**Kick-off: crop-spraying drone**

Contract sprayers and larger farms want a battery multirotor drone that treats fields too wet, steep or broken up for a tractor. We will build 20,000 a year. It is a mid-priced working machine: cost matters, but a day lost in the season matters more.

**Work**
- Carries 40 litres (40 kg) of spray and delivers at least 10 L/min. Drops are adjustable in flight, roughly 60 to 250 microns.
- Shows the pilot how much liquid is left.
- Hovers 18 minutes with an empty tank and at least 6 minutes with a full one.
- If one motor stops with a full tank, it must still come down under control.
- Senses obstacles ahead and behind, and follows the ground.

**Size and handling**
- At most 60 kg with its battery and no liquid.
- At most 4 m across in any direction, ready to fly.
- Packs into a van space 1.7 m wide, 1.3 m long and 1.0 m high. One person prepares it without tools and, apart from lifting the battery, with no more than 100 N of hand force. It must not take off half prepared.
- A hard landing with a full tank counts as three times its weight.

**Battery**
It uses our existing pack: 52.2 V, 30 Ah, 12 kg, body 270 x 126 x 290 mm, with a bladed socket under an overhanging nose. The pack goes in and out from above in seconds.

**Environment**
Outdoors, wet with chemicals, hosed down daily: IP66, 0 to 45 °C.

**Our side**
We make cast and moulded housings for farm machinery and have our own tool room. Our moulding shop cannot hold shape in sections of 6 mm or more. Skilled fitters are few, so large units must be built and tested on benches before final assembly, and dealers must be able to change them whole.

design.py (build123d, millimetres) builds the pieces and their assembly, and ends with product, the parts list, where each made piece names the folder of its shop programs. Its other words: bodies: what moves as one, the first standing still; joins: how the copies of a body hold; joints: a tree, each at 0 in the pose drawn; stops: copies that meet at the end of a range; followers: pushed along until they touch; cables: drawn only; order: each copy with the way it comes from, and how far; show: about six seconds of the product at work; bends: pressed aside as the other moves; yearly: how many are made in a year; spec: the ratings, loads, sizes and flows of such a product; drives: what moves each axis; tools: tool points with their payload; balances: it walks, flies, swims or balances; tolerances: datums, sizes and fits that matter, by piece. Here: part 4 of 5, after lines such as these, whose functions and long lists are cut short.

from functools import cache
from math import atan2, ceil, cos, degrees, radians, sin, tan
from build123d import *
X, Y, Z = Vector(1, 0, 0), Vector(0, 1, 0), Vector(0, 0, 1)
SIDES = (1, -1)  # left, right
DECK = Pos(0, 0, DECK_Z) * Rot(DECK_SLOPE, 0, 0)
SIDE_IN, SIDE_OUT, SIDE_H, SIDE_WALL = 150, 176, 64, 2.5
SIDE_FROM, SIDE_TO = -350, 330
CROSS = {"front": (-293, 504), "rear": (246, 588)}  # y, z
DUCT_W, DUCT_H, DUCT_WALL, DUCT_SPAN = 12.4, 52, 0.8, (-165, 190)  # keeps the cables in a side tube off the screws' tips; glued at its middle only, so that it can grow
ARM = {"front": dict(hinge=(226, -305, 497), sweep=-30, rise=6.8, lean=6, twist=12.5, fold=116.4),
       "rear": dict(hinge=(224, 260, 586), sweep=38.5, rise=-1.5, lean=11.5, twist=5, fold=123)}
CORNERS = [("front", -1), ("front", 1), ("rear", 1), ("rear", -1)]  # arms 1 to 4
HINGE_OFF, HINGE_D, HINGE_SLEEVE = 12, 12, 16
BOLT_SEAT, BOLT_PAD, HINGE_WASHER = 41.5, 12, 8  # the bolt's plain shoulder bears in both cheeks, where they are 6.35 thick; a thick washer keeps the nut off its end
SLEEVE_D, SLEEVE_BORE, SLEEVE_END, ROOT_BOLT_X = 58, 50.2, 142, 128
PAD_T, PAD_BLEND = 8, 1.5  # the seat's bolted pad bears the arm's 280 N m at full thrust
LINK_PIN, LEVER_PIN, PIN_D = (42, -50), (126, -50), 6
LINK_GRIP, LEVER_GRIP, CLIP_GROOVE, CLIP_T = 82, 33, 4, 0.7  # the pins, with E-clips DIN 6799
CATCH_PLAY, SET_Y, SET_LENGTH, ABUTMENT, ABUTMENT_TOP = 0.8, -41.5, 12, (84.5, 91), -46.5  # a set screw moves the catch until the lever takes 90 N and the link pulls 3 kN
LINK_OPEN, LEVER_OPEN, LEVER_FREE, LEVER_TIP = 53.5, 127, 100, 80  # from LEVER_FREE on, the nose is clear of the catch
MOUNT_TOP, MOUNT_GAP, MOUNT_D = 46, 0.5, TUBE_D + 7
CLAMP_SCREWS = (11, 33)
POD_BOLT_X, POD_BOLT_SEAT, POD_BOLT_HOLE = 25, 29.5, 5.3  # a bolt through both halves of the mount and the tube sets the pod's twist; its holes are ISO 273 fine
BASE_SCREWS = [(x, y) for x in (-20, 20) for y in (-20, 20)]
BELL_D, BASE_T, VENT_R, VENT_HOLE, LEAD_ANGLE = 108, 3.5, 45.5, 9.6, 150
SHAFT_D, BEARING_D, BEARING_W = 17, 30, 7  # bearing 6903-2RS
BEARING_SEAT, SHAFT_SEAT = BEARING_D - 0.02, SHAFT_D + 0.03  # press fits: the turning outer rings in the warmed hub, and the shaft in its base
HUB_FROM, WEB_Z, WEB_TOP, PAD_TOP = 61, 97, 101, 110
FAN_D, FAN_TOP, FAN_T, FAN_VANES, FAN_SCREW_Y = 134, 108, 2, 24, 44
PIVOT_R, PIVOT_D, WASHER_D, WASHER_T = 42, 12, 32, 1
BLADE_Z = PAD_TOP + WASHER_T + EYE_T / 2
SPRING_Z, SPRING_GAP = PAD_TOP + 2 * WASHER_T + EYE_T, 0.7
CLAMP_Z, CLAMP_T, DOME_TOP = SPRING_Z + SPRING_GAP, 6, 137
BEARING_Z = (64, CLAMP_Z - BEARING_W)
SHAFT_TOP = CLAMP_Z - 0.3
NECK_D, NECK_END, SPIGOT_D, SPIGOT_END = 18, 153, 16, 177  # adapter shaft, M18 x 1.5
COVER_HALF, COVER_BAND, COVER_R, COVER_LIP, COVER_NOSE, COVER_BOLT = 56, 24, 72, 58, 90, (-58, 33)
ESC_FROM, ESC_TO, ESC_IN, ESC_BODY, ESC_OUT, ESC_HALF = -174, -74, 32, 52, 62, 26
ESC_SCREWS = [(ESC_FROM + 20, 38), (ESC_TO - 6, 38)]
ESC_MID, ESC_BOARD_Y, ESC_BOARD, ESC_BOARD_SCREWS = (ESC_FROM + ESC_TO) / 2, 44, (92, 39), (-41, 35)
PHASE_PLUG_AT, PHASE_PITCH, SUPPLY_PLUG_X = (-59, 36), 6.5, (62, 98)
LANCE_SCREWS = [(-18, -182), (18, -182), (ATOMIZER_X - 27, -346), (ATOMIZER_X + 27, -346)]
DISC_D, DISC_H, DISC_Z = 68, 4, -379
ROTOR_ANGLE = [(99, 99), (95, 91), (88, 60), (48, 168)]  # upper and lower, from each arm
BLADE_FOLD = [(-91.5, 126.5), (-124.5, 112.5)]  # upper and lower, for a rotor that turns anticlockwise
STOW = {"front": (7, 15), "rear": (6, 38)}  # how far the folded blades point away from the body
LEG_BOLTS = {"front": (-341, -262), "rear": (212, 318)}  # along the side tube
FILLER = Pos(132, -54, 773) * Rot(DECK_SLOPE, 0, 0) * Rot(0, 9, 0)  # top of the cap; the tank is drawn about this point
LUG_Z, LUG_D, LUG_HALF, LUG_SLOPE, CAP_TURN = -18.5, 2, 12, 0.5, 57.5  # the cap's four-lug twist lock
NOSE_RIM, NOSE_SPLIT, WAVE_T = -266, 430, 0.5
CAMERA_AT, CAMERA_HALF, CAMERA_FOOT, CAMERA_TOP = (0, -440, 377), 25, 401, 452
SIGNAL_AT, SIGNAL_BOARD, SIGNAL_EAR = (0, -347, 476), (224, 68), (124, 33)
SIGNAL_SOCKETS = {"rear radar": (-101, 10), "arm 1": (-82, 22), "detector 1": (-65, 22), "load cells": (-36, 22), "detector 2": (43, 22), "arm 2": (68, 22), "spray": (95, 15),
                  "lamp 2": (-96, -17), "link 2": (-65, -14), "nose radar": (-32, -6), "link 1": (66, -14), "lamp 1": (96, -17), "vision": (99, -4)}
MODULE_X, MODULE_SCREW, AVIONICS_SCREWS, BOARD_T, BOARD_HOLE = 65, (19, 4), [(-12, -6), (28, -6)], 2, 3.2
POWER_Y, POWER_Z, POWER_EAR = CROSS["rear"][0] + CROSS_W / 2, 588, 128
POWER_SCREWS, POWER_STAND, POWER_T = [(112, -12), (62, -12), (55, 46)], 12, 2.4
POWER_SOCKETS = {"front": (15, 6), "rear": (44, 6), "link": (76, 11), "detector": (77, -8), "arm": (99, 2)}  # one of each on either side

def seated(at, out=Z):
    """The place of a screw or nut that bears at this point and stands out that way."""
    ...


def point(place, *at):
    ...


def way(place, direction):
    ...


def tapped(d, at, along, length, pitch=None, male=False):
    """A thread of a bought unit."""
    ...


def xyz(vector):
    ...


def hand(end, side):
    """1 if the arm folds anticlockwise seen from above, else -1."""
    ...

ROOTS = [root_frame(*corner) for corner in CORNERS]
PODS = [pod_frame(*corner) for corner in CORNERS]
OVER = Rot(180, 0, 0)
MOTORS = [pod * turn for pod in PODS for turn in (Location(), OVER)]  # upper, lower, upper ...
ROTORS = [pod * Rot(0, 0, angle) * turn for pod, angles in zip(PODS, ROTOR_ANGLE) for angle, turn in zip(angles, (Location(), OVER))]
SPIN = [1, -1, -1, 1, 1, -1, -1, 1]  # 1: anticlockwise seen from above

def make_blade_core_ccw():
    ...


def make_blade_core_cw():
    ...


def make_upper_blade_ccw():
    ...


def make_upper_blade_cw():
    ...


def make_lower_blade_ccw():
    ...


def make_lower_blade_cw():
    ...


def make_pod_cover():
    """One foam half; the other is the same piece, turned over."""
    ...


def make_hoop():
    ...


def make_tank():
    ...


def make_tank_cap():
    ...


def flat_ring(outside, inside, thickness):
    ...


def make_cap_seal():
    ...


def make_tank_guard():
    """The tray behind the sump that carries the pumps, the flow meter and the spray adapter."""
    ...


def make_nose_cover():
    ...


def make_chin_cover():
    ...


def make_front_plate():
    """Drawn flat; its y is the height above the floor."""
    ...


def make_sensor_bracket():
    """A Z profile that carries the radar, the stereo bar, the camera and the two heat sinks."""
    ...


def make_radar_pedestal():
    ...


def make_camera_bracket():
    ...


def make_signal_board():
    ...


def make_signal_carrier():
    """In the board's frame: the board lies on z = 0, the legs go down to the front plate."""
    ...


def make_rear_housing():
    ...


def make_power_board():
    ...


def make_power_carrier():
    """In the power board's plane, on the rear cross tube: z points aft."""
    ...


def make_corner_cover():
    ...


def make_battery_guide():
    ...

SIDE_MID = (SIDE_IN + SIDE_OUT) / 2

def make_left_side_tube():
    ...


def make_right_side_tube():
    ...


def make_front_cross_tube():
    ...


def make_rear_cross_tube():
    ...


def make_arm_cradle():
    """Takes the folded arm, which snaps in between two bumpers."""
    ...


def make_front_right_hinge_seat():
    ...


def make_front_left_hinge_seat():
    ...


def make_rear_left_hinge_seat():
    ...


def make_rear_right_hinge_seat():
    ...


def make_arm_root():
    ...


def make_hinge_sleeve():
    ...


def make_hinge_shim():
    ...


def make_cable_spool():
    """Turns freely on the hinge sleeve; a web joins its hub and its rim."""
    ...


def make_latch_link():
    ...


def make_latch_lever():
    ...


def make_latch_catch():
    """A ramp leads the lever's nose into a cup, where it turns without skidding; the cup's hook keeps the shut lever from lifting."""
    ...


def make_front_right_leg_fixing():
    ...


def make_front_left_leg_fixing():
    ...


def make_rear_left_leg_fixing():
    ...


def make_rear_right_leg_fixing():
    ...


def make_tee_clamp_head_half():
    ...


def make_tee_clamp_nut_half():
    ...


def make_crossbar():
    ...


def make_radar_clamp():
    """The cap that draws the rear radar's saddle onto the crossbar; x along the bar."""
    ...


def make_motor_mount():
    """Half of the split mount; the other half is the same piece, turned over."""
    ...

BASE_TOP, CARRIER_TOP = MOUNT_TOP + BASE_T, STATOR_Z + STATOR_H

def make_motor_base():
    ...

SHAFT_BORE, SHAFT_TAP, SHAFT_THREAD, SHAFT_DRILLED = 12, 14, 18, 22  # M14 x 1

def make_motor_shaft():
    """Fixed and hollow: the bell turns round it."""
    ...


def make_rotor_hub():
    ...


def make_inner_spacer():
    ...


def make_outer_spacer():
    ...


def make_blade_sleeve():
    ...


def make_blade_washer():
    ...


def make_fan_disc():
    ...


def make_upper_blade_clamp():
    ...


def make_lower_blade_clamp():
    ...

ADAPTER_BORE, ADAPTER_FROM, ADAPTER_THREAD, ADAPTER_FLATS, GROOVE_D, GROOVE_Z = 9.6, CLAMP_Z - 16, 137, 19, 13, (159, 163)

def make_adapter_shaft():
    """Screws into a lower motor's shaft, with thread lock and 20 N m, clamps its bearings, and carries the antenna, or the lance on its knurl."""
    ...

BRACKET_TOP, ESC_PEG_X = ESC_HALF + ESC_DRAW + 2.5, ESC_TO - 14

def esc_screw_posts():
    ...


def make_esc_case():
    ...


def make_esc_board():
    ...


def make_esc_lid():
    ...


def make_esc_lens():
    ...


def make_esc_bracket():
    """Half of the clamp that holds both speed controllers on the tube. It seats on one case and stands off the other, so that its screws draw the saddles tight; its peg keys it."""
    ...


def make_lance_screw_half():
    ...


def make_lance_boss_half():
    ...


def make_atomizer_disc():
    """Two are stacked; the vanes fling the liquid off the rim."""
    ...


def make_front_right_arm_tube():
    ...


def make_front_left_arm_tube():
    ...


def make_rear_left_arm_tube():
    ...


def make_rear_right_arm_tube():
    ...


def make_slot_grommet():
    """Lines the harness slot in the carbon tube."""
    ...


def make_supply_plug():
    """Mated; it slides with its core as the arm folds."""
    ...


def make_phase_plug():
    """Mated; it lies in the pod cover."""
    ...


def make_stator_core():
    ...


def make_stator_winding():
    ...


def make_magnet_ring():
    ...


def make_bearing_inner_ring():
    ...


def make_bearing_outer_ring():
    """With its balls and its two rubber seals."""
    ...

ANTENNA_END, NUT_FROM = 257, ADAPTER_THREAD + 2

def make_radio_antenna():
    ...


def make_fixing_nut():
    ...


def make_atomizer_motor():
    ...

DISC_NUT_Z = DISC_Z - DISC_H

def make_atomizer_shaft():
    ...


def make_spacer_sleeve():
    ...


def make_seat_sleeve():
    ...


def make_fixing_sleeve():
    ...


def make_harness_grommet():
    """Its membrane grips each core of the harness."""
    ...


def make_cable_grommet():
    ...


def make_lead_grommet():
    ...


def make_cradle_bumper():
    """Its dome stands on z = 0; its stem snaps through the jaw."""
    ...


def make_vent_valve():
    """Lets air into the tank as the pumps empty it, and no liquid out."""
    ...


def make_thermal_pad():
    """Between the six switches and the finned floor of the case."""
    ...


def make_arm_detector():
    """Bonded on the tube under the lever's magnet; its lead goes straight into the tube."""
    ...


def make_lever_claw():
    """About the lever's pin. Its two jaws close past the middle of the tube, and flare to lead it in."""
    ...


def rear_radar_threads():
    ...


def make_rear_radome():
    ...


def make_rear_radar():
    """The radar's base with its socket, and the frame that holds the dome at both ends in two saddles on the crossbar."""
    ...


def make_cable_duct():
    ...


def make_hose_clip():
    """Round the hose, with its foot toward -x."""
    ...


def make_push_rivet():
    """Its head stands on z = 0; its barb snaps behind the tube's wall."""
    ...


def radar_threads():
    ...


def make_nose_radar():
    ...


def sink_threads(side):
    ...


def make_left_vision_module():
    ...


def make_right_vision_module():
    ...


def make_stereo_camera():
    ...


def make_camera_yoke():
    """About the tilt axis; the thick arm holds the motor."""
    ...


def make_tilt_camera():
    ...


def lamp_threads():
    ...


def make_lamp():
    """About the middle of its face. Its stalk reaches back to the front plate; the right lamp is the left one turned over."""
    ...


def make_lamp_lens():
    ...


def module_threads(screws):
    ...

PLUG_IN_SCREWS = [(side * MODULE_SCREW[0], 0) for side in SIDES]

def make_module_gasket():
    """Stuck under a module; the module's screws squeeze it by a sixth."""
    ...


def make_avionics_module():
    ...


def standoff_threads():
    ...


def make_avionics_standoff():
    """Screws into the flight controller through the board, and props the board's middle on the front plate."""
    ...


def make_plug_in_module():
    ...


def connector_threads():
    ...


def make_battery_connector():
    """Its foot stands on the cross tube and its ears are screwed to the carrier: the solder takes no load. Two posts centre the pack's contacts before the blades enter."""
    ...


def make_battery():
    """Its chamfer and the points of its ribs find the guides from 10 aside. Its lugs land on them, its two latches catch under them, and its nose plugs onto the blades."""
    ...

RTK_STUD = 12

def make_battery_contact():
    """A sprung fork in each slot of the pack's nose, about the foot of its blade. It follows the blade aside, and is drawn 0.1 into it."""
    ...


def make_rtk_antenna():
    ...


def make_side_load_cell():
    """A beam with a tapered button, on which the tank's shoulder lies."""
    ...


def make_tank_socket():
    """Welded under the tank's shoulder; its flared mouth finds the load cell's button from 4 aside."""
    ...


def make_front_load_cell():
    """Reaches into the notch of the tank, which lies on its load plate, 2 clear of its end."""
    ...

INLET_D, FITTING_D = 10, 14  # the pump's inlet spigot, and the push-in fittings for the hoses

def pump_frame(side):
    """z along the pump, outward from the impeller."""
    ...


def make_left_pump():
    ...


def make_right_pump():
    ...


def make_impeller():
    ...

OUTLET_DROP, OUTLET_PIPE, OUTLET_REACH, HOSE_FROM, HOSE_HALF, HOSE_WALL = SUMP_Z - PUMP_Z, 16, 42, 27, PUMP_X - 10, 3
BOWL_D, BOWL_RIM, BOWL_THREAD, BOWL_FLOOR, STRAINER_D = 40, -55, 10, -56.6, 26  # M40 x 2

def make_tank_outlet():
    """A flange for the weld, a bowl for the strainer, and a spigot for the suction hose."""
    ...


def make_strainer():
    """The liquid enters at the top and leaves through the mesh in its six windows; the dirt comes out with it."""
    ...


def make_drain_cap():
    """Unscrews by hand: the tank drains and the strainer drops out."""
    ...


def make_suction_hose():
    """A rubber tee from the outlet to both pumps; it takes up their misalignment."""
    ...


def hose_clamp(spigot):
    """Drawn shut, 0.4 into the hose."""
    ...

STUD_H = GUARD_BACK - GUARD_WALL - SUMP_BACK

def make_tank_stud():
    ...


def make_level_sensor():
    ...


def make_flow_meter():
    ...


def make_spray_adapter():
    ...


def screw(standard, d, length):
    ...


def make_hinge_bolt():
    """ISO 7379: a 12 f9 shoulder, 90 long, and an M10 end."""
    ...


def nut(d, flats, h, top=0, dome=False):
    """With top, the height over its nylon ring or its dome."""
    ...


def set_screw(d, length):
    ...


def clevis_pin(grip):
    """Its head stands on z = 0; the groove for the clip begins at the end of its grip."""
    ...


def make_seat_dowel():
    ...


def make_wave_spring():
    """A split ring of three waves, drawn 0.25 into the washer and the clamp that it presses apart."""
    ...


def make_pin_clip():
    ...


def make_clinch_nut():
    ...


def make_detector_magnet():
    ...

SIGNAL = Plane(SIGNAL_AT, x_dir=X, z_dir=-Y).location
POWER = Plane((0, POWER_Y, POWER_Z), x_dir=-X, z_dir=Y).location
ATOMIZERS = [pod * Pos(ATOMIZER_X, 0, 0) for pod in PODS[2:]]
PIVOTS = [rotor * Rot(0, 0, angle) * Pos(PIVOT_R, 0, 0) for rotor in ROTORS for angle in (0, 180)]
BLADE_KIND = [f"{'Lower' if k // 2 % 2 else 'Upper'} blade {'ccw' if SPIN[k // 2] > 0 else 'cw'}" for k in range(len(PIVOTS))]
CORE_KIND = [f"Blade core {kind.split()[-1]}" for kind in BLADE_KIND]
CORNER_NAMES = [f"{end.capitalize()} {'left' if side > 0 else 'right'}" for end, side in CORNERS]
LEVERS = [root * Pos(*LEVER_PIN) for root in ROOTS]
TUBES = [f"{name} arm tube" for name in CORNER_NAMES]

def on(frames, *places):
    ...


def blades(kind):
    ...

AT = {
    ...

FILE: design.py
    "Thermal pad": MOTORS, "Lid screw": on(MOTORS, *(seated((x, ESC_IN - 2, 0), -Y) for x in esc_screw_posts())),
    "Bracket screw": on(MOTORS, *(Pos(x, side * y, BRACKET_TOP) for x, y in ESC_SCREWS for side in SIDES)),
    "Motor mount": MOTORS, "Mount screw, thread lock": on(MOTORS, *(Pos(side * CLAMP_SCREWS[0], CLAMP_SCREWS[1], 7) for side in SIDES)),
    "Pod bolt": on(PODS, Pos(POD_BOLT_X, 0, POD_BOLT_SEAT)), "Pod nut": on(PODS, Pos(POD_BOLT_X, 0, -POD_BOLT_SEAT) * OVER),
    "Pod cover": MOTORS,
    "Cover bolt": on(PODS, *(seated((COVER_BOLT[0], 13, side * COVER_BOLT[1]), Y) for side in SIDES)),
    "Cover nut": on(PODS, *(seated((COVER_BOLT[0], -13, side * COVER_BOLT[1]), -Y) for side in SIDES)),
    # motors and propellers
    "Motor base": MOTORS, "Base screw, thread lock": on(MOTORS, *(Pos(x, y, BASE_TOP) for x, y in BASE_SCREWS)),
    "Lead grommet": on(MOTORS, Rot(0, 0, LEAD_ANGLE) * seated((VENT_R, 0, MOUNT_TOP), -Z)),
    "Motor shaft": MOTORS, "Stator core": MOTORS, "Stator winding": MOTORS,
    "Bearing inner ring": on(MOTORS, *(Pos(0, 0, z) for z in BEARING_Z)), "Bearing outer ring": on(ROTORS, *(Pos(0, 0, z) for z in BEARING_Z)),
    "Inner spacer": on(MOTORS, Pos(0, 0, BEARING_Z[0] + BEARING_W)), "Outer spacer": on(ROTORS, Pos(0, 0, BEARING_Z[0] + BEARING_W)),
    "Shaft screw": on(MOTORS[::2], Pos(0, 0, CLAMP_Z)), "Adapter shaft": MOTORS[1::2],
    "Rotor hub": ROTORS, "Magnet ring": ROTORS, "Fan disc": ROTORS,
    "Fan screw": on(ROTORS, *(Pos(0, side * FAN_SCREW_Y, FAN_TOP) for side in SIDES)),
    "Blade sleeve": on(PIVOTS, Pos(0, 0, PAD_TOP)), "Blade washer": on(PIVOTS, Pos(0, 0, PAD_TOP), Pos(0, 0, SPRING_Z - WASHER_T)),
    "Blade spring washer": on(PIVOTS, Pos(0, 0, SPRING_Z)),
    **{kind: blades(kind) for kind in (*BLADE_KIND, *CORE_KIND)},
    "Upper blade clamp": ROTORS[::2], "Lower blade clamp": ROTORS[1::2], "Blade bolt, thread lock": on(PIVOTS, Pos(0, 0, CLAMP_Z + CLAMP_T)),
    # under the lower motors
    "Radio antenna": MOTORS[1:4:2], "Fixing nut": MOTORS[5::2],
    "Lance screw half": PODS[2:], "Lance boss half": PODS[2:], "Lance screw": on(PODS[2:], *(seated((x, 4, z), Y) for x, z in LANCE_SCREWS)),
    "Atomizer motor": ATOMIZERS, "Atomizer shaft": ATOMIZERS,
    "Atomizer disc": on(ATOMIZERS, Pos(0, 0, DISC_Z), Pos(0, 0, DISC_NUT_Z)), "Disc nut": on(ATOMIZERS, Pos(0, 0, DISC_NUT_Z) * OVER),
}
SCREWS = {  # standard, diameter, length. Machine screws without a lock nut have a locking patch; those so named get liquid thread lock instead
    "Seat bolt": ("ISO4762", 6, 50), "Claw screw": ("ISO7380", 4, 8), "Cradle screw": ("TAPPING", 4.2, 9.5), "Guide screw": ("TAPPING", 4.2, 9.5),
    "Load cell screw": ("TAPPING", 4.2, 13), "Fixing bolt": ("ISO4762", 5, 80), "Leg bolt": ("ISO7380", 5, 45),
    "Tee screw": ("ISO7380", 4, 16), "Tee bolt": ("ISO7380", 4, 40), "Radar clamp screw": ("ISO4762", 4, 12), "Connector screw": ("ISO4762", 4, 10), "Pod bolt": ("ISO4762", 5, 70),
    "Signal board screw": ("TAPPING", 2.9, 9.5), "Module screw": ("ISO7380", 3, 8), "Standoff screw": ("ISO7380", 3, 8), "Front bolt": ("ISO4762", 4, 55), "Carrier screw": ("ISO4762", 4, 10),
    "Shelf screw": ("ISO4762", 4, 10), "Vision module screw": ("ISO7380", 3, 8), "Stereo screw": ("ISO7380", 4, 12), "Lamp screw, thread lock": ("ISO4762", 4, 10),
    "Camera bracket screw": ("ISO4762", 4, 10), "Yoke screw": ("TAPPING", 2.9, 9.5), "Chin screw": ("ISO4762", 4, 10), "Nose screw": ("TAPPING", 4.2, 13),
    "Pedestal screw": ("ISO4762", 4, 10), "Radar screw": ("ISO7380", 3, 8), "Power board screw": ("TAPPING", 2.9, 9.5), "Rear bolt": ("ISO4762", 4, 50),
    "Housing screw": ("TAPPING", 4.2, 13), "Guard screw": ("ISO7380", 5, 12), "Pump screw": ("TAPPING", 3.5, 13),
    "Catch screw": ("ISO4762", 5, 16), "Root bolt": ("ISO4762", 5, 65), "Lid screw": ("ISO7380", 3, 20), "Bracket screw": ("ISO7380", 3, 8),
    "Mount screw, thread lock": ("ISO4762", 5, 16), "Cover bolt": ("ISO7380", 4, 35), "Base screw, thread lock": ("ISO4762", 5, 12), "Fan screw": ("ISO7380", 3, 12),
    "Blade bolt, thread lock": ("ISO7380", 8, 30), "Lance screw": ("TAPPING", 2.9, 13), "Shaft screw": ("ISO7380", SHAFT_TAP, 16),
}
LOCK_NUTS = {4: (7, 3.2, 5), 5: (8, 4.7, 6.2), 10: (16, 8.4, 11.4)}  # ISO 10511: flats, hexagon, height
NUTS = {"Fixing bolt nut": 5, "Leg nut": 5, "Tee nut": 4, "Front nut": 4, "Rear nut": 4, "Hinge nut": 10, "Root nut": 5, "Cover nut": 4, "Pod nut": 5}


def copies(name, part):
    return [place * part for place in AT[name]]


def fasteners(name):
    return copies(name, screw(*SCREWS[name]) if name in SCREWS else nut(NUTS[name], *LOCK_NUTS[NUTS[name]]))


if __name__ == "__main__":
    assembly = Compound(children=[
        *copies("Left side tube", make_left_side_tube()),  # Left side tube
        *copies("Right side tube", make_right_side_tube()),  # Right side tube
        *copies("Front cross tube", make_front_cross_tube()),  # Front cross tube
        *copies("Rear cross tube", make_rear_cross_tube()),  # Rear cross tube
        *copies("Front right hinge seat", make_front_right_hinge_seat()),  # Front right hinge seat
        *copies("Front left hinge seat", make_front_left_hinge_seat()),  # Front left hinge seat
        *copies("Rear left hinge seat", make_rear_left_hinge_seat()),  # Rear left hinge seat
        *copies("Rear right hinge seat", make_rear_right_hinge_seat()),  # Rear right hinge seat
        *fasteners("Seat bolt"),  # Seat bolt
        *copies("Seat sleeve", make_seat_sleeve()),  # Seat sleeve
        *copies("Harness grommet", make_harness_grommet()),  # Harness grommet
        *copies("Cable grommet", make_cable_grommet()),  # Cable grommet
        *copies("Spacer sleeve", make_spacer_sleeve()),  # Spacer sleeve
        *copies("Seat dowel", make_seat_dowel()),  # Seat dowel
        *copies("Cable duct", make_cable_duct()),  # Cable duct
        *copies("Hose clip", make_hose_clip()),  # Hose clip
        *copies("Arm cradle", make_arm_cradle()),  # Arm cradle
        *copies("Cradle bumper", make_cradle_bumper()),  # Cradle bumper
        *fasteners("Cradle screw"),  # Cradle screw
        *copies("Battery guide", make_battery_guide()),  # Battery guide
        *fasteners("Guide screw"),  # Guide screw
        *copies("Corner cover", make_corner_cover()),  # Corner cover
        *copies("Corner cover rivet", make_push_rivet()),  # Corner cover rivet
        *copies("Side load cell", make_side_load_cell()),  # Side load cell
        *copies("Front load cell", make_front_load_cell()),  # Front load cell
        *fasteners("Load cell screw"),  # Load cell screw
        *copies("Front right leg fixing", make_front_right_leg_fixing()),  # Front right leg fixing
        *copies("Front left leg fixing", make_front_left_leg_fixing()),  # Front left leg fixing
        *copies("Rear left leg fixing", make_rear_left_leg_fixing()),  # Rear left leg fixing
        *copies("Rear right leg fixing", make_rear_right_leg_fixing()),  # Rear right leg fixing
        *fasteners("Fixing bolt"),  # Fixing bolt
        *copies("Fixing sleeve", make_fixing_sleeve()),  # Fixing sleeve
        *fasteners("Fixing bolt nut"),  # Fixing bolt nut
        *copies("Hoop", make_hoop()),  # Hoop
        *fasteners("Leg bolt"),  # Leg bolt
        *fasteners("Leg nut"),  # Leg nut
        *copies("Crossbar", make_crossbar()),  # Crossbar
        *copies("Tee clamp head half", make_tee_clamp_head_half()),  # Tee clamp head half
        *copies("Tee clamp nut half", make_tee_clamp_nut_half()),  # Tee clamp nut half
        *fasteners("Tee screw"),  # Tee screw
        *fasteners("Tee bolt"),  # Tee bolt
        *fasteners("Tee nut"),  # Tee nut
        *copies("Rear radar", make_rear_radar()),  # Rear radar
        *copies("Rear radome", make_rear_radome()),  # Rear radome
        *copies("Radar clamp", make_radar_clamp()),  # Radar clamp
        *fasteners("Radar clamp screw"),  # Radar clamp screw
        *copies("Front plate", make_front_plate()),  # Front plate
        *copies("Clinch nut", make_clinch_nut()),  # Clinch nut
        *copies("Signal carrier", make_signal_carrier()),  # Signal carrier
        *copies("Signal board", make_signal_board()),  # Signal board
        *fasteners("Signal board screw"),  # Signal board screw
        *copies("Avionics module", make_avionics_module()),  # Avionics module
        *copies("Radio module", make_plug_in_module()),  # Radio module
        *copies("Spray module", make_plug_in_module()),  # Spray module
        *copies("Module gasket", make_module_gasket()),  # Module gasket
        *fasteners("Module screw"),  # Module screw
        *copies("Avionics standoff", make_avionics_standoff()),  # Avionics standoff
        *fasteners("Standoff screw"),  # Standoff screw
        *fasteners("Front bolt"),  # Front bolt
        *fasteners("Front nut"),  # Front nut
        *fasteners("Carrier screw"),  # Carrier screw
        *copies("Sensor bracket", make_sensor_bracket()),  # Sensor bracket
        *fasteners("Shelf screw"),  # Shelf screw
        *copies("Left vision module", make_left_vision_module()),  # Left vision module
        *copies("Right vision module", make_right_vision_module()),  # Right vision module
        *fasteners("Vision module screw"),  # Vision module screw
        *copies("Stereo camera", make_stereo_camera()),  # Stereo camera
        *fasteners("Stereo screw"),  # Stereo screw
        *copies("Lamp", make_lamp()),  # Lamp
        *copies("Lamp lens", make_lamp_lens()),  # Lamp lens
        *fasteners("Lamp screw, thread lock"),  # Lamp screw, thread lock
        *copies("Camera bracket", make_camera_bracket()),  # Camera bracket
        *fasteners("Camera bracket screw"),  # Camera bracket screw
        *copies("Camera yoke", make_camera_yoke()),  # Camera yoke
        *copies("Tilt camera", make_tilt_camera()),  # Tilt camera
        *fasteners("Yoke screw"),  # Yoke screw
        *copies("Chin cover", make_chin_cover()),  # Chin cover
        *copies("Chin washer", flat_ring(9, 4.3, WAVE_T)),  # Chin washer
        *fasteners("Chin screw"),  # Chin screw
        *copies("Nose cover", make_nose_cover()),  # Nose cover
        *fasteners("Nose screw"),  # Nose screw
        *copies("Radar pedestal", make_radar_pedestal()),  # Radar pedestal
        *fasteners("Pedestal screw"),  # Pedestal screw
        *copies("Nose radar", make_nose_radar()),  # Nose radar
        *fasteners("Radar screw"),  # Radar screw
        *copies("Power carrier", make_power_carrier()),  # Power carrier
        *copies("Power board", make_power_board()),  # Power board
        *copies("Battery connector", make_battery_connector()),  # Battery connector
        *copies("Connector washer", flat_ring(9, 4.3, WAVE_T)),  # Connector washer
        *fasteners("Connector screw"),  # Connector screw
        *fasteners("Power board screw"),  # Power board screw
        *fasteners("Rear bolt"),  # Rear bolt
        *fasteners("Rear nut"),  # Rear nut
        *copies("Rear housing", make_rear_housing()),  # Rear housing
        *fasteners("Housing screw"),  # Housing screw
        *copies("Satellite antenna", make_rtk_antenna()),  # Satellite antenna
        *copies("Antenna nut", nut(12, 18, 6)),  # Antenna nut
        *copies("Battery", make_battery()),  # Battery
        *copies("Battery contact", make_battery_contact()),  # Battery contact
        *copies("Tank", make_tank()),  # Tank
        *copies("Tank cap", make_tank_cap()),  # Tank cap
        *copies("Cap seal", make_cap_seal()),  # Cap seal
        *copies("Vent valve", make_vent_valve()),  # Vent valve
        *copies("Tank outlet", make_tank_outlet()),  # Tank outlet
        *copies("Strainer", make_strainer()),  # Strainer
        *copies("Drain cap", make_drain_cap()),  # Drain cap
        *copies("Drain gasket", flat_ring(BOWL_D - 0.2, BOWL_D - 8, 2)),  # Drain gasket
        *copies("Suction hose", make_suction_hose()),  # Suction hose
        *copies("Outlet hose clamp", hose_clamp(OUTLET_PIPE)),  # Outlet hose clamp
        *copies("Pump hose clamp", hose_clamp(INLET_D)),  # Pump hose clamp
        *copies("Tank socket", make_tank_socket()),  # Tank socket
        *copies("Tank stud", make_tank_stud()),  # Tank stud
        *copies("Level sensor", make_level_sensor()),  # Level sensor
        *copies("Tank guard", make_tank_guard()),  # Tank guard
        *fasteners("Guard screw"),  # Guard screw
        *copies("Left pump", make_left_pump()),  # Left pump
        *copies("Right pump", make_right_pump()),  # Right pump
        *copies("Impeller", make_impeller()),  # Impeller
        *copies("Flow meter", make_flow_meter()),  # Flow meter
        *copies("Spray adapter", make_spray_adapter()),  # Spray adapter
        *fasteners("Pump screw"),  # Pump screw
        *copies("Arm root", make_arm_root()),  # Arm root
        *copies("Hinge sleeve", make_hinge_sleeve()),  # Hinge sleeve
        *copies("Hinge shim", make_hinge_shim()),  # Hinge shim
        *copies("Cable spool", make_cable_spool()),  # Cable spool
        *copies("Hinge bolt", make_hinge_bolt()),  # Hinge bolt
        *copies("Hinge washer", flat_ring(24, 13.5, HINGE_WASHER)),  # Hinge washer
        *fasteners("Hinge nut"),  # Hinge nut
        *copies("Detector magnet", make_detector_magnet()),  # Detector magnet
        *copies("Arm detector", make_arm_detector()),  # Arm detector
        *copies("Lever claw", make_lever_claw()),  # Lever claw
        *fasteners("Claw screw"),  # Claw screw
        *copies("Latch link", make_latch_link()),  # Latch link
        *copies("Latch lever", make_latch_lever()),  # Latch lever
        *copies("Latch catch", make_latch_catch()),  # Latch catch
        *copies("Link pin", clevis_pin(LINK_GRIP)),  # Link pin
        *copies("Link pin clip", make_pin_clip()),  # Link pin clip
        *copies("Lever pin", clevis_pin(LEVER_GRIP)),  # Lever pin
        *copies("Lever pin clip", make_pin_clip()),  # Lever pin clip
        *fasteners("Catch screw"),  # Catch screw
        *copies("Set screw, thread lock", set_screw(5, SET_LENGTH)),  # Set screw, thread lock
        *copies("Front right arm tube", make_front_right_arm_tube()),  # Front right arm tube
        *copies("Front left arm tube", make_front_left_arm_tube()),  # Front left arm tube
        *copies("Rear left arm tube", make_rear_left_arm_tube()),  # Rear left arm tube
        *copies("Rear right arm tube", make_rear_right_arm_tube()),  # Rear right arm tube
        *copies("Slot grommet", make_slot_grommet()),  # Slot grommet
        *copies("Supply plug", make_supply_plug()),  # Supply plug
        *copies("Phase plug", make_phase_plug()),  # Phase plug
        *fasteners("Root bolt"),  # Root bolt
        *fasteners("Root nut"),  # Root nut
        *copies("Controller case", make_esc_case()),  # Controller case
        *copies("Controller board", make_esc_board()),  # Controller board
        *copies("Thermal pad", make_thermal_pad()),  # Thermal pad
        *copies("Controller lid", make_esc_lid()),  # Controller lid
        *copies("Controller lens", make_esc_lens()),  # Controller lens
        *copies("Controller bracket", make_esc_bracket()),  # Controller bracket
        *fasteners("Lid screw"),  # Lid screw
        *fasteners("Bracket screw"),  # Bracket screw
        *copies("Motor mount", make_motor_mount()),  # Motor mount
        *fasteners("Mount screw, thread lock"),  # Mount screw, thread lock
        *fasteners("Pod bolt"),  # Pod bolt
        *fasteners("Pod nut"),  # Pod nut
        *copies("Pod cover", make_pod_cover()),  # Pod cover
        *fasteners("Cover bolt"),  # Cover bolt
        *fasteners("Cover nut"),  # Cover nut
        *copies("Motor base", make_motor_base()),  # Motor base
        *fasteners("Base screw, thread lock"),  # Base screw, thread lock
        *copies("Lead grommet", make_lead_grommet()),  # Lead grommet
        *copies("Motor shaft", make_motor_shaft()),  # Motor shaft
        *copies("Stator core", make_stator_core()),  # Stator core
        *copies("Stator winding", make_stator_winding()),  # Stator winding
        *copies("Bearing inner ring", make_bearing_inner_ring()),  # Bearing inner ring
        *copies("Bearing outer ring", make_bearing_outer_ring()),  # Bearing outer ring
        *copies("Inner spacer", make_inner_spacer()),  # Inner spacer
        *copies("Outer spacer", make_outer_spacer()),  # Outer spacer
        *fasteners("Shaft screw"),  # Shaft screw
        *copies("Adapter shaft", make_adapter_shaft()),  # Adapter shaft
        *copies("Rotor hub", make_rotor_hub()),  # Rotor hub
        *copies("Magnet ring", make_magnet_ring()),  # Magnet ring
        *copies("Fan disc", make_fan_disc()),  # Fan disc
        *fasteners("Fan screw"),  # Fan screw
        *copies("Blade sleeve", make_blade_sleeve()),  # Blade sleeve
        *copies("Blade washer", make_blade_washer()),  # Blade washer
        *copies("Blade spring washer", make_wave_spring()),  # Blade spring washer
        *copies("Upper blade ccw", make_upper_blade_ccw()),  # Upper blade ccw
        *copies("Lower blade cw", make_lower_blade_cw()),  # Lower blade cw
        *copies("Upper blade cw", make_upper_blade_cw()),  # Upper blade cw
        *copies("Lower blade ccw", make_lower_blade_ccw()),  # Lower blade ccw

        *copies("Blade core ccw", make_blade_core_ccw()),  # Blade core ccw
        *copies("Blade core cw", make_blade_core_cw()),  # Blade core cw
        *copies("Upper blade clamp", make_upper_blade_clamp()),  # Upper blade clamp
        *copies("Lower blade clamp", make_lower_blade_clamp()),  # Lower blade clamp
        *fasteners("Blade bolt, thread lock"),  # Blade bolt, thread lock
        *copies("Radio antenna", make_radio_antenna()),  # Radio antenna
        *copies("Fixing nut", make_fixing_nut()),  # Fixing nut
        *copies("Lance screw half", make_lance_screw_half()),  # Lance screw half
        *copies("Lance boss half", make_lance_boss_half()),  # Lance boss half
        *fasteners("Lance screw"),  # Lance screw
        *copies("Atomizer motor", make_atomizer_motor()),  # Atomizer motor
        *copies("Atomizer shaft", make_atomizer_shaft()),  # Atomizer shaft
        *copies("Atomizer disc", make_atomizer_disc()),  # Atomizer disc
        *copies("Disc nut", nut(4, 7, 3.2, 8, dome=True)),  # Disc nut
    ])


# ======================================================================== the product

def names(name, index=None, parts=1):
    """All copies of a piece, or the index-th of so many equal shares of them."""
    every = [f"{name}-{k + 1}" for k in range(len(AT[name]))]
    each = len(every) // parts
    return every if index is None else every[index * each:(index + 1) * each]


def share(index, parts, *pieces):
    return [copy for name in pieces for copy in names(name, index, parts)]


def blade_name(k, kinds=BLADE_KIND):
    return f"{kinds[k]}-{kinds[:k + 1].count(kinds[k])}"


def whole_blade(k):
    return [blade_name(k), blade_name(k, CORE_KIND)]


ALLOY, TUBE, NYLON, BLEND, STEEL = "aluminium A380", "aluminium 6063-T6", "PA6-GF30", "PC-ABS", "stainless steel 303"
BLACK, PAINT, GREY = "#1c1d20 plastic", "#1c1d20 paint", "#8d99a6 plastic"
# The speed controllers are potted under their lids, and the other two boards up to the rims of their sealed sockets; the resin is not drawn
MADE = [
    (TUBE, PAINT, ["Left side tube", "Right side tube", "Front cross tube", "Rear cross tube", "Battery guide", "Crossbar", "Sensor bracket"]),
    ("aluminium 6061-T6", PAINT, ["Hoop"]), ("aluminium 6061-T6", "aluminium", ["Inner spacer", "Outer spacer"]), ("aluminium 5052-H32", PAINT, ["Front plate"]),
    (ALLOY, PAINT, [*(f"{name} {kind}" for name in CORNER_NAMES for kind in ("hinge seat", "leg fixing")), "Arm root", "Latch link", "Latch lever", "Motor base", "Rotor hub",
                    "Upper blade clamp", "Lower blade clamp", "Motor mount"]),
    (ALLOY, "#34363a paint", ["Controller case"]),
    (STEEL, "stainless steel", ["Hinge sleeve", "Blade sleeve", "Motor shaft", "Adapter shaft"]), ("stainless steel 316", "stainless steel", ["Latch catch"]),
    (NYLON, BLACK, ["Arm cradle", "Tee clamp head half", "Tee clamp nut half", "Signal carrier", "Controller lid", "Controller bracket", "Fan disc",
                    "Lance screw half", "Lance boss half", "Radar clamp"]),
    (NYLON, "#3c4046 plastic", [*dict.fromkeys(BLADE_KIND + CORE_KIND), "Corner cover", "Camera bracket"]), (BLEND, "#565c64 plastic", ["Radar pedestal"]),
    (BLEND, BLACK, ["Power carrier"]),
    (BLEND, GREY, ["Nose cover", "Chin cover", "Rear housing"]), ("PC", "clear", ["Controller lens"]), ("foam", "#202124 plastic", ["Pod cover"]),
    ("acetal (POM)", BLACK, ["Hinge shim", "Cable spool", "Blade washer", "Atomizer disc"]), ("HDPE", "#dfe9ee plastic", ["Tank"]), ("PP", BLACK, ["Tank cap", "Tank guard"]),
    ("foam", "black rubber", ["Cap seal"]),  # closed-cell EPDM
    ("FR4", BLACK, ["Signal board", "Power board", "Controller board"]),
]
STATOR, MOTOR_RING = "frameless outrunner stator 100 x 33, 36 slots, 48 rpm/V, 52 V 4000 W, with three leads and their plug", "frameless outrunner rotor ring 108, 42 magnets"
GIMBAL, ATOMIZER = "tilt camera with direct-drive gimbal motor and encoder, 24 V 3 W", "sealed brushless atomizer motor 40 with driver and centrifugal valve, cooled by the liquid, 52 V 250 W"
PUMP = "magnet-coupled impeller pump with brushless motor and driver, 52 V 70 W, 6 L/min"
PACK = "lithium-ion battery pack 52.2 V 30 Ah with protection board, fuse, thermistor, power button, floating contacts and release latch"
DOWN_RADAR = "rear and downward phased-array radar with saddle frame, IP67, 24 V 4 W"
BEARING = "ball bearing 6903-2RS C3, 17 x 30 x 7, a contact seal on each side, greased for life"
FLOOD, CELL_NAME = "twin LED lamp 24 V 10 W", "sealed strain-gauge load cell, IP67"
BOUGHT = {  # name, material, finish, grams, threads
    **{name: (f"carbon fibre tube 50 x 46 x 726 with a glass outer ply, slotted and drilled for the {name[:-5].lower()}, cut edges sealed", "carbon fibre", BLACK, 333) for name in TUBES},
    "Slot grommet": ("edge grommet for slot 32 x 24", "rubber EPDM", "black rubber", 0.6),
    "Supply plug": ("sealed single-pole bullet plug and socket 5.5, 100 A, IP67", "PA6", BLACK, 9), "Phase plug": ("sealed three-pole motor plug and socket, 90 A, IP67", "PA6", BLACK, 14),
    "Hinge washer": ("thick washer DIN 7989-2, 13.5 x 24 x 8", "steel", "zinc flake", 19),
    "Hinge bolt": ("shoulder screw ISO 7379 12 x 90, M10, 12.9", "steel", "zinc flake", 102, [tapped(10, Z * -90, -Z, 16, 1.5, male=True)]),
    "Seat dowel": ("spring pin ISO 8752 10 x 10", "spring steel", "zinc flake", 3.7),
    "Blade spring washer": ("nested wave spring washer 24 x 17, 3 turns of 0.25, 3 waves, free height 2.2, 67 N at 1.6", "stainless spring steel 301", "stainless steel", 1.3),
    "Lever claw": ("plastic-coated spring steel tool clip for tube 50", "spring steel", BLACK, 14),
    "Cable duct": ("closed cable duct 12.4 x 52 x 355", "PVC", BLACK, 48), "Hose clip": ("self-adhesive hose clip 8", "PA6", BLACK, 1),
    "Stator core": (STATOR, "steel", "#55585c paint", 540), "Stator winding": (STATOR, "copper", "copper", 330), "Magnet ring": (MOTOR_RING, "steel", PAINT, 290),
    "Bearing inner ring": (BEARING, "steel", "steel", 6), "Bearing outer ring": (BEARING, "steel", "steel", 12),
    "Radio antenna": ("dual-band radio antenna, M18 x 1.5", "ABS", BLACK, 35, [tapped(NECK_D, Z * ADAPTER_THREAD, Z, NECK_END - ADAPTER_THREAD, 1.5)]),
    "Fixing nut": ("fluted lock nut M18 x 1.5", "aluminium", PAINT, 15, [tapped(NECK_D, Z * NUT_FROM, Z, NECK_END - NUT_FROM, 1.5)]),
    "Shaft screw": ("button head screw M14 x 1 x 16, thread lock", "stainless steel", "stainless steel", 30, [tapped(SHAFT_TAP, (0, 0, 0), -Z, 16, male=True)]),
    "Corner cover rivet": ("snap rivet for hole 4, grip 5", "PA6", BLACK, 0.2),
    "Atomizer motor": (ATOMIZER, "aluminium", PAINT, 190),
    "Atomizer shaft": (ATOMIZER, "stainless steel", "stainless steel", 12, [tapped(4, Z * (DISC_NUT_Z + 0.3), -Z, 4.3, male=True)]),
    "Harness grommet": ("slit multi-core cable grommet 25", "rubber EPDM", "black rubber", 1.7), "Lead grommet": ("sleeve grommet 10 x 8", "silicone", "black rubber", 0.2),
    "Cable grommet": ("sleeve grommet 14 x 12", "rubber EPDM", "black rubber", 0.3),
    "Spacer sleeve": ("aluminium spacer 8 x 4.5 x 40", "aluminium", "aluminium", 3.7),
    "Seat sleeve": ("aluminium spacer 10 x 6.4 x 23.5", "aluminium", "aluminium", 2.9), "Fixing sleeve": ("aluminium spacer 8 x 5.3 x 61.5", "aluminium", "aluminium", 4.7),
    "Link pin": ("hardened clevis pin 6 x 85 with groove", "stainless steel 420", "stainless steel", 20),
    "Lever pin": ("hardened clevis pin 6 x 36 with groove", "stainless steel 420", "stainless steel", 9),
    "Cradle bumper": ("push-in rubber bumper 14 x 5.6 for hole 10, 70 Shore A", "rubber EPDM", "black rubber", 1.4),
    "Thermal pad": ("self-adhesive thermal pad 1.5 mm, 6 W/mK", "silicone", "#7fa6c4 plastic", 5),
    "Arm detector": ("potted Hall sensor 5 V", "PA6", BLACK, 6),
    "Nose radar": ("omnidirectional phased-array radar 24 V 12 W", "PC", GREY, 420, radar_threads()),
    "Rear radar": (DOWN_RADAR, "aluminium", PAINT, 190, rear_radar_threads()), "Rear radome": (DOWN_RADAR, "PC", GREY, 140),
    "Avionics standoff": ("hexagon standoff M3 x 30, male and female", "stainless steel", "stainless steel", 6, standoff_threads()),
    "Module gasket": ("self-adhesive frame gasket 28 x 15 x 4.8", "silicone", "black rubber", 0.8),
    "Left vision module": ("finned vision processor module 24 V 4 W, left", "aluminium", PAINT, 70, sink_threads(1)),
    "Right vision module": ("finned vision processor module 24 V 4 W, right", "aluminium", PAINT, 70, sink_threads(-1)),
    "Stereo camera": ("stereo camera bar 24 V 2 W", "aluminium", PAINT, 55),
    "Camera yoke": (GIMBAL, "aluminium", "#3c4046 paint", 60), "Tilt camera": (GIMBAL, "aluminium", PAINT, 30),
    "Lamp": (FLOOD, "aluminium", "#2c2e32 paint", 120, lamp_threads()), "Lamp lens": (FLOOD, "PC", "#e8ecef plastic", 1.5),
    "Avionics module": ("sealed flight controller with inertial sensors and barometer, IP67, 12 V 5 W", "aluminium", PAINT, 70, module_threads(AVIONICS_SCREWS)),
    "Radio module": ("sealed radio and satellite receiver module, IP67, 12 V 5 W", "aluminium", PAINT, 75, module_threads(PLUG_IN_SCREWS)),
    "Spray module": ("sealed spray control module, IP67, 12 V 2 W", "aluminium", PAINT, 70, module_threads(PLUG_IN_SCREWS)),
    "Satellite antenna": ("RTK satellite antenna with M12 stud", "PC", GREY, 55, [tapped(12, (0, 0, 0), -Z, RTK_STUD, male=True)]),
    "Battery connector": ("potted 14-blade battery connector with guide posts, 60 V 400 A", "brass", "brass", 190, connector_threads()),
    "Battery": (PACK, "PC", "#2c2e32 plastic", 12000), "Battery contact": (PACK, "copper", "copper", 1),
    "Side load cell": (CELL_NAME + ", 50 kg flat beam", "stainless steel", "stainless steel", 45), "Front load cell": (CELL_NAME + ", 100 kg cranked beam", "aluminium", "aluminium", 95),
    "Left pump": (PUMP, "PP", BLACK, 270), "Right pump": (PUMP, "PP", BLACK, 270), "Impeller": (PUMP, "PP", "white plastic", 35),
    "Tank outlet": ("weld-in tank outlet with strainer bowl M40 x 2 and hose spigot 16", "HDPE", BLACK, 34, [tapped(BOWL_D, Z * BOWL_RIM, Z, BOWL_THREAD + 2, 2, male=True)]),
    "Strainer": ("strainer insert 26 x 50, 50 mesh", "PP", "#3a62b0 plastic", 4),
    "Drain cap": ("fluted screw cap M40 x 2", "PP", BLACK, 12, [tapped(BOWL_D, Z * (BOWL_RIM + BOWL_THREAD), -Z, BOWL_THREAD + 1, 2)]),
    "Drain gasket": ("flat gasket 40 x 32 x 2", "rubber FKM", "black rubber", 1.6), "Suction hose": ("moulded hose tee 16 x 10 x 10", "rubber FKM", "black rubber", 28),
    "Outlet hose clamp": ("stepless ear hose clamp 22.6", "stainless steel", "stainless steel", 3), "Pump hose clamp": ("stepless ear hose clamp 16.6", "stainless steel", "stainless steel", 2),
    "Tank socket": ("weld-on locating ring 28 x 18", "HDPE", "white plastic", 2),
    "Vent valve": ("snap-in duckbill vent valve for hole 8, 30 L/min", "rubber FKM", "black rubber", 0.6),
    "Tank stud": ("weld-on boss with M5 insert", "HDPE", "white plastic", 6, [tapped(5, Z * STUD_H, -Z, STUD_H - 1.5)]),
    "Level sensor": ("weld-on capacitive level sensor 5 V", "HDPE", BLACK, 20),
    "Flow meter": ("two-channel electromagnetic flow meter 12 V 1 W", "PP", BLACK, 140), "Spray adapter": ("sealed spray adapter module 52 V", "PA6", "#6c7076 plastic", 120),
}
STANDARD = {**{name: f"{kind} {'' if kind == 'TAPPING' else 'M'}{d}x{length}" for name, (kind, d, length) in SCREWS.items() if name not in BOUGHT},
            **{name: f"ISO10511 M{d}" for name, d in NUTS.items()},
            "Antenna nut": "ISO4035 M12", "Disc nut": "DIN1587 M4", "Clinch nut": "CLINCH M4", "Chin washer": "DIN137 M4", "Connector washer": "DIN137 M4", "Detector magnet": "MAGNET 6x3",
            "Link pin clip": "DIN6799 4", "Lever pin clip": "DIN6799 4", "Set screw, thread lock": "ISO4026 M5x12"}
PIECES = {**{name: {"folder": name.lower().replace(" ", "_"), "material": material, "finish": finish} for material, finish, group in MADE for name in group},
          **{name: dict(zip(("bought", "material", "finish", "grams", "threads"), row)) for name, row in BOUGHT.items()},
          **{name: {"bought": standard, **({"finish": "zinc flake"} if name.split(",")[0].endswith(("screw", "bolt", "nut", "pin", "washer")) else {})} for name, standard in STANDARD.items()}}
for name in ("Lever claw", "Blade spring washer", "Battery contact"):
    PIECES[name]["flexible"] = True
PIECES["Motor shaft"]["threads"] = [tapped(SHAFT_TAP, Z * SHAFT_TOP, -Z, SHAFT_THREAD)]
PIECES["Adapter shaft"]["threads"] = [tapped(SHAFT_TAP, Z * ADAPTER_FROM, Z, CLAMP_Z - 3 - ADAPTER_FROM, male=True), tapped(NECK_D, Z * ADAPTER_THREAD, Z, NECK_END - ADAPTER_THREAD, 1.5, male=True)]
TOLERANCES = {"Rotor hub": {"features": [{"at": [BEARING_SEAT / 2, 0, BEARING_Z[0] + BEARING_W / 2], "size": [-0.008, 0.013]}]},  # 30 N7
              "Motor shaft": {"features": [{"at": [SHAFT_SEAT / 2, 0, (MOUNT_TOP + BEARING_Z[0]) / 2], "size": [-0.002, 0.01]}]}}  # 17 s6, in the base's H7

# ---- what moves as one
ARM_PIECES = ("Arm root", "Arm detector", "Latch catch", "Catch screw", "Set screw, thread lock", "Root bolt", "Root nut", "Controller case", "Controller board", "Controller lid",
              "Controller lens", "Thermal pad", "Lead grommet", "Slot grommet", "Supply plug", "Phase plug", "Pod bolt", "Pod nut",
              "Controller bracket", "Lid screw", "Bracket screw", "Motor mount", "Mount screw, thread lock", "Pod cover", "Cover bolt", "Cover nut", "Motor base",
              "Base screw, thread lock", "Motor shaft",
              "Stator core", "Stator winding", "Bearing inner ring", "Inner spacer", "Shaft screw", "Adapter shaft")
LANCE_PIECES = ("Fixing nut", "Lance screw half", "Lance boss half", "Lance screw", "Atomizer motor")
ROTOR_PIECES = ("Rotor hub", "Magnet ring", "Bearing outer ring", "Outer spacer", "Fan disc", "Fan screw", "Blade sleeve", "Blade washer", "Blade spring washer", "Blade bolt, thread lock")
ARMS, EIGHT, SIXTEEN, PAIR = range(len(CORNERS)), range(len(ROTORS)), range(len(PIVOTS)), range(2)


def clamp_name(m):
    return f"{'Lower' if m % 2 else 'Upper'} blade clamp-{m // 2 + 1}"


BODIES = {"frame": ["Front cross tube-1"],
          **{f"arm {a + 1}": [*share(a, 4, *ARM_PIECES), f"{TUBES[a]}-1", f"Cable grommet-{a + 1}", *(share(a, 2, "Radio antenna") if a < 2 else share(a - 2, 2, *LANCE_PIECES))] for a in ARMS},
          **{f"link {a + 1}": share(a, 4, "Latch link", "Lever pin", "Lever pin clip") for a in ARMS}, **{f"lever {a + 1}": share(a, 4, "Latch lever", "Detector magnet", "Lever claw", "Claw screw") for a in ARMS},
          **{f"rotor {m + 1}": [*share(m, 8, *ROTOR_PIECES), clamp_name(m)] for m in EIGHT}, **{f"blade {k + 1}": whole_blade(k) for k in SIXTEEN},
          **{f"atomizer {s + 1}": share(s, 2, "Atomizer shaft", "Atomizer disc", "Disc nut") for s in PAIR},
          **{f"impeller {s + 1}": share(s, 2, "Impeller") for s in PAIR}, "camera": ["Tilt camera-1"],
          "cap": ["Tank cap-1", "Cap seal-1", "Vent valve-1"]}


def joined(how, first, second):
    """Each copy of the first piece with its own copy of the second."""
    return [[copy, names(second)[k * len(AT[second]) // len(AT[first])], how] for k, copy in enumerate(names(first))]


def on_tubes(how, name):
    return [[copy, f"{TUBES[a]}-1", how] for a in ARMS for copy in names(name, a, 4)]


# The grommets are held by their own squeeze. The adapter shaft's glue is the thread lock in the motor shaft
JOINS = [*on_tubes("glue", "Arm root"), *on_tubes("glue", "Arm detector"), *on_tubes("press", "Slot grommet"), *joined("glue", "Detector magnet", "Latch lever"),
         *([f"Adapter shaft-{a + 1}", f"Motor shaft-{2 * a + 2}", "glue"] for a in ARMS),
         *([copy, f"{CORNER_NAMES[a]} hinge seat-1", "press"] for a in ARMS for copy in names("Seat dowel", a, 4)),
         *([f"{name}-{s + 1}", f"{('Left', 'Right')[s]} side tube-1", how] for s in PAIR for name, how in (("Cable duct", "glue"), ("Corner cover rivet", "snap"))),
         *joined("glue", "Hose clip", "Battery guide"), *([copy, "Crossbar-2", "clamp"] for copy in (*names("Radar clamp"), "Rear radar-1")),
         *([copy, f"{module} module-1", "glue"] for copy, module in zip(names("Module gasket"), ("Avionics", "Radio", "Spray"))),
         *joined("clamp", "Outlet hose clamp", "Suction hose"), *joined("clamp", "Pump hose clamp", "Suction hose"), *joined("clamp", "Suction hose", "Tank outlet"),
         *joined("glue", "Controller lens", "Controller case"), *([*whole_blade(k), "overmould"] for k in SIXTEEN),
         *joined("glue", "Stator core", "Motor base"), *joined("glue", "Magnet ring", "Rotor hub"), *joined("press", "Motor shaft", "Motor base"),
         *joined("press", "Bearing outer ring", "Rotor hub"),
         *joined("snap", "Link pin clip", "Link pin"), *joined("snap", "Lever pin clip", "Lever pin"),
         *joined("glue", "Thermal pad", "Controller case"), *joined("press", "Lead grommet", "Motor base"),
         *([f"Harness grommet-{a + 1}", f"{CORNER_NAMES[a]} hinge seat-1", "press"] for a in ARMS),
         *([copy, wall, "press"] for copy, wall in zip(names("Cable grommet"), [*names("Motor mount")[1::2], "Sensor bracket-1", "Front plate-1"])),
         *joined("press", "Clinch nut", "Front plate"), *joined("solder", "Battery connector", "Power board"),
         *on_tubes("clamp", "Motor mount"), *on_tubes("clamp", "Controller bracket"),
         *joined("weld", "Tank outlet", "Tank"), *joined("weld", "Tank stud", "Tank"), *joined("weld", "Tank socket", "Tank"), *joined("weld", "Level sensor", "Tank"),
         *joined("press", "Cap seal", "Tank cap"), *joined("snap", "Vent valve", "Tank cap"), *joined("snap", "Cradle bumper", "Arm cradle"),
         *(["Tank-1", cell, "rests"] for cell in (*names("Side load cell"), "Front load cell-1")), *(["Battery-1", guide, "snap"] for guide in names("Battery guide"))]


def hinge(name, on_body, moves, place, travel=None, **more):
    return {"name": name, "type": "hinge", "on": on_body, "moves": moves, "at": xyz(place.position), "axis": xyz(way(place, Z)), **({"range": list(travel)} if travel else {}), **more}


def stowed(a, aside=0):
    """The rotors of an arm turned across it, with their blades folded back along it, or turned aside from there."""
    turns = {f"rotor {2 * a + low + 1}": 90 - ROTOR_ANGLE[a][low] + hand(*CORNERS[a]) * (STOW[CORNERS[a][0]][low] + aside) for low in PAIR}
    return {**turns, **{f"blade {4 * a + k + 1} fold": -90 if k % 2 else 90 for k in range(4)}}


def unlatched(a):
    return {f"lever {a + 1}": -LEVER_FREE, f"link {a + 1}": -LINK_OPEN}


def ready(a):
    """What must be done before an arm folds. On each side the front arm goes first, then the rear one, which lies above it."""
    front, rear = (CORNERS.index((end, CORNERS[a][1])) for end in ARM)
    first = {**stowed(front), **stowed(rear, 70), **unlatched(front)}
    return first if a == front else {**first, f"arm {front + 1} fold": ARM["front"]["fold"], **stowed(rear), **unlatched(rear)}


JOINTS = [
    *(hinge(f"link {a + 1}", "frame", f"link {a + 1}", ROOTS[a] * Pos(*LINK_PIN), (-LINK_OPEN, 0), after={f"lever {a + 1}": -LEVER_FREE}, holds_by="hand") for a in ARMS),
    *(hinge(f"lever {a + 1}", f"link {a + 1}", f"lever {a + 1}", LEVERS[a], (-LEVER_OPEN, 0), holds_by=[f"Latch lever-{a + 1}", f"Latch catch-{a + 1}"]) for a in ARMS),
    *(hinge(f"arm {a + 1} fold", "frame", f"arm {a + 1}", ROOTS[a] * Pos(0, HINGE_OFF, 0), (0, ARM[CORNERS[a][0]]["fold"]),
            after=ready(a), holds_by=[f"Latch lever-{a + 1}", f"Latch catch-{a + 1}"]) for a in ARMS),
    *(hinge(f"rotor {m + 1}", f"arm {m // 2 + 1}", f"rotor {m + 1}", PODS[m // 2] * Pos(0, 0, -BLADE_Z if m % 2 else BLADE_Z)) for m in EIGHT),
    *(hinge(f"blade {k + 1} fold", f"rotor {k // 2 + 1}", f"blade {k + 1}", PIVOTS[k] * Pos(0, 0, BLADE_Z) * (OVER if k // 2 % 2 else Location()),
            sorted(SPIN[k // 2] * end for end in BLADE_FOLD[k // 2 % 2]), holds_by=[f"Blade washer-{2 * k + 1}", blade_name(k)]) for k in SIXTEEN),
    *(hinge(f"atomizer {s + 1}", f"arm {s + 3}", f"atomizer {s + 1}", ATOMIZERS[s] * Pos(0, 0, DISC_Z)) for s in PAIR),
    *(hinge(f"pump {s + 1}", "frame", f"impeller {s + 1}", pump_frame(SIDES[s])) for s in PAIR),
    hinge("cap", "frame", "cap", FILLER, (0, CAP_TURN), holds_by=["Cap seal-1", "Tank-1"]),  # at the end of its turn it lifts off
    hinge("camera tilt", "frame", "camera", seated(CAMERA_AT, X), (-15, 90)),
]
STOPS = [*({"joint": f"arm {a + 1} fold", "at": 0, "between": [f"Arm root-{a + 1}", f"{CORNER_NAMES[a]} hinge seat-1"]} for a in ARMS),
         *({"joint": f"arm {a + 1} fold", "at": ARM[CORNERS[a][0]]["fold"], "between": [f"{TUBES[a]}-1", f"Arm cradle-{a + 1}"]} for a in ARMS),
         *({"joint": f"lever {a + 1}", "at": 0, "between": [f"Latch lever-{a + 1}", f"Arm root-{a + 1}"]} for a in ARMS),
         *({"joint": f"link {a + 1}", "at": -LINK_OPEN, "between": [f"Latch link-{a + 1}", f"{CORNER_NAMES[a]} hinge seat-1"]} for a in ARMS),
         *({"joint": "cap", "at": at, "between": ["Tank cap-1", "Tank-1"]} for at in (0, CAP_TURN))]
FOLLOWERS = [{"joint": f"link {a + 1}", "between": [f"Latch lever-{a + 1}", f"Latch catch-{a + 1}"], "pushed": True} for a in ARMS]  # the link gives 3.6 degrees as the nose rides the ramp
BENDS = [[f"Lever claw-{a + 1}", f"{TUBES[a]}-1"] for a in ARMS]
DRIVES = [*({"joint": f"rotor {m + 1}", "by": [f"Stator core-{m + 1}", f"Magnet ring-{m + 1}"], "rated": 11, "peak": 19, "speed": 15000} for m in EIGHT),
          *({"joint": f"atomizer {s + 1}", "by": [f"Atomizer motor-{s + 1}", f"Atomizer shaft-{s + 1}"], "rated": 0.17, "peak": 0.3, "speed": 72000} for s in PAIR),
          *({"joint": f"pump {s + 1}", "by": [f"{('Left', 'Right')[s]} pump-1", f"Impeller-{s + 1}"], "rated": 0.07, "peak": 0.14, "speed": 54000} for s in PAIR),
          {"joint": "camera tilt", "by": ["Camera yoke-1", "Tilt camera-1"], "rated": 0.02, "peak": 0.04, "speed": 90}]


# ---- Cables and hoses
# Rail 52.2 V: battery (its button switches it, its protection board fuses it; 200 to 240 A in full-load hover) -> blade connector -> power board.
#   The flight controller keeps the sum of the motors' currents under 400 A.
#   Each of the eight speed controllers (77 A peak) has a red and a black 6 mm2 core from its arm's two-pole socket, and a signal lead (throttle, CAN, lamp).
#   Its leads are soldered and potted on the bench. They end in plugs: the supply and signal plugs in the arm's root, which folding lays open, and the phase plug
#   in the pod cover, so that an arm, a controller or a motor comes off whole. There are no encoders or brakes: the controllers run sensorless.
#   Each atomizer (4.8 A, fused at 7 A) has its driver inside and a lead of 3 x 0.5 mm2 from its rear arm's signal socket. Pumps (1.4 A each), flow meter and
#   level sensor hang on the spray adapter, which the spray cable joins to the signal board.
#   Two fused link cables feed the signal board.
# Five 100 V converters of 1 A on the signal board. Two rails of 12 V: 0.4 A for the radio module, 0.35 A for the spray module, the flow meter and the 5 V regulator;
#   the flight controller (0.4 A) draws on both through diodes. Three rails of 24 V: 0.85 A for the lamps, 0.7 A for the radars, 0.55 A for the vision modules and
#   cameras, whose leads to the flight controller carry only data.
# Rail 5 V, 0.2 A: the regulator on the signal board -> four arm detectors, three load cells. The handset stops the motors; a detector that finds its lever open blocks their start.
# Liquid, 6 L/min a side at about 1 bar: strainer -> suction hose -> pump -> hose 10 x 8 -> flow meter -> hose 8 x 6 along the rear arm -> hose 6 x 4.5, pushed on a
#   reducer inside the lower motor's shaft -> atomizer, whose valve opens when it spins. Air follows through the vent valve in the cap.
# The harness is laid in the side tubes before their sleeves go in, and plugged before the covers close. Every plug is a sealed one; the small ones are left off

BEND_MOST = 6  # in diameters; no bend is tighter than 3


def cable(d, finish, *stages):
    """Each stage is a body and its corners. The cable runs straight between them, and rounds each on the widest arc that its two legs leave room for."""
    corners = [(body, Vector(at)) for body, *places in stages for at in places]
    legs = [b - a for (_, a), (_, b) in zip(corners, corners[1:])]
    ways = [leg.normalized() for leg in (legs[0], *legs, legs[-1])]
    halves = [radians(a.get_angle(b) / 2) for a, b in zip(ways, ways[1:])]
    rooms = [BEND_MOST * d, *(leg.length / (tan(a) + tan(b) + 1e-6) for leg, a, b in zip(legs, halves, halves[1:])), BEND_MOST * d]
    points = []
    for (body, at), before, after, half, *room in zip(corners, ways, ways[1:], halves, rooms, rooms[1:]):
        r = min(BEND_MOST * d, *room)
        start, inward, steps = at - before * r * tan(half), after - before * after.dot(before), ceil(half / radians(20))
        arc = [(start + before * r * sin(t) + inward.normalized() * r * (1 - cos(t)), before * cos(t) + inward.normalized() * sin(t))
               for t in (2 * half * k / steps for k in range(steps + 1))] if r * half > 1 else [(at, (before + after).normalized())]
        points += [(body, *one) for one in arc if not points or (one[0] - points[-1][1]).length > 0.5]
    return {"d": d, "finish": finish, "through": [[body, xyz(at), xyz(along)] for body, at, along in points]}


def path(frame, *points, side=1):
    return [point(frame, side * x, y, z) for x, y, z in points]


def loose(side, *points):
    return path(Location(), *points, side=side)


PLUG_H = 12  # a cable leaves its socket straight, and bends only beyond it


def signal_plug(name, reach, dx=0):
    """Out of a socket of the signal board, to a corner at y = reach."""
    x, y = SIGNAL_SOCKETS[name]
    return path(SIGNAL, *((x + dx, y, z) for z in (BOARD_T + 2, BOARD_T + PLUG_H, SIGNAL_AT[1] - reach)))


def power_plug(name, side, reach, dy=0):
    x, y = POWER_SOCKETS[name]
    return path(POWER, *((x, y + dy, z) for z in (POWER_STAND + POWER_T + 2, POWER_STAND + POWER_T + PLUG_H, reach - POWER_Y)), side=-side)


# Places across a side tube, as x and height in the deck's frame
LANE_IN, LANE_OUT = SIDE_IN + 5.7, SIDE_OUT - 5.7  # to either side of the upright sleeves
DUCT_IN, DUCT_OUT = SIDE_MID - 2.7, SIDE_MID + 2.7
OVER_SLEEVES = {"link": (LANE_OUT, 26.4), "coax": (LANE_IN - 1.7, 28), "radar": (LANE_IN + 1, 25.7)}
IN_DUCT = {"link": (DUCT_OUT, 11), "coax": (SIDE_MID - 0.8, 14.5), "radar": (DUCT_OUT, 16.5)}  # 4 or more from the tips of the screws that stand in the tube


def tube_mouth(side, lane, w):
    """From the rear housing through a corner cover into a side tube, and past its last upright sleeve."""
    return path(DECK, *((lane, v, w) for v in (SIDE_TO + (20 if lane < SIDE_MID else 28), SIDE_TO + 2, LEG_BOLTS["rear"][1] - 12)), side=side)


def nose_mouth(side, lane, w, y, z):
    """From a side tube's front end to the corner at y and z where a cable turns in through the window of a lamp's stalk."""
    return [point(DECK, side * lane, SIDE_FROM - 12, w), Vector(side * max(lane - 6, LANE_IN), y, z)]


def through_tube(side, name, mouth, y, z):
    """In at the height of mouth, over the sleeves at both ends, and through the duct between them."""
    (lane, top), (x, w) = OVER_SLEEVES[name], IN_DUCT[name]
    run = (lane, 276, top), (lane, 226, top), (lane, 207, w + 5), (x, DUCT_SPAN[1] + 3, w), (x, DUCT_SPAN[0] - 8, w), (lane, -235, top)
    return [*tube_mouth(side, lane, mouth), *path(DECK, *run, side=side), *nose_mouth(side, lane, top, y, z)]


def seat_exit(a, coming, lift, aside=0):
    """Between the seat's sleeves and out through its grommet; coming is -1 from the tail, 1 from the nose. The thin leads lie aside of the cores, inside their bend."""
    end, side = CORNERS[a]
    y, z = CROSS[end]
    x = SIDE_MID + aside / 2 if end == "rear" else LANE_IN
    y += aside if end == "rear" else -aside
    return loose(side, (x, y - coming * 24, z + lift), (x, y, z + lift), (SIDE_OUT + PAD_T + 10 - aside / 2, y, z + lift))


def round_spool(a, lift, lane):
    """The last fixed points of a cable: from here it winds onto the spool as the arm folds."""
    return path(ROOTS[a], *((x, lane, hand(*CORNERS[a]) * lift) for x in (-8, 6)))


CORE_LANE, LEAD_LANE, HOSE_LANE = -9.4, -15, -11  # where each lies beside the spool
WAVE_FROM, WAVE_PITCH = 170, 44


def along_arm(a, lift, lane, passing, swing, waves=9):
    """The harness lies in waves in the tube, which pay out up to 58 mm as the arm folds. passing: where it passes the plugs and the root's bolt."""
    up, (y, z) = hand(*CORNERS[a]), passing
    slack = [(WAVE_FROM + WAVE_PITCH * k, swing if k % 2 else -swing, up * lift) for k in range(waves)]
    return path(ROOTS[a], (20, lane, up * lift), *((x, y, up * z) for x in (SUPPLY_PLUG_X[0] - 14, ROOT_BOLT_X + 6)), *slack, (WAVE_FROM + WAVE_PITCH * waves, 0, up * lift))


def into_controller(m, pad):
    x, y = pad
    return path(MOTORS[m], (ESC_MID + x, 3, -y / 2), (ESC_MID + x, ESC_BOARD_Y - 1, -y))
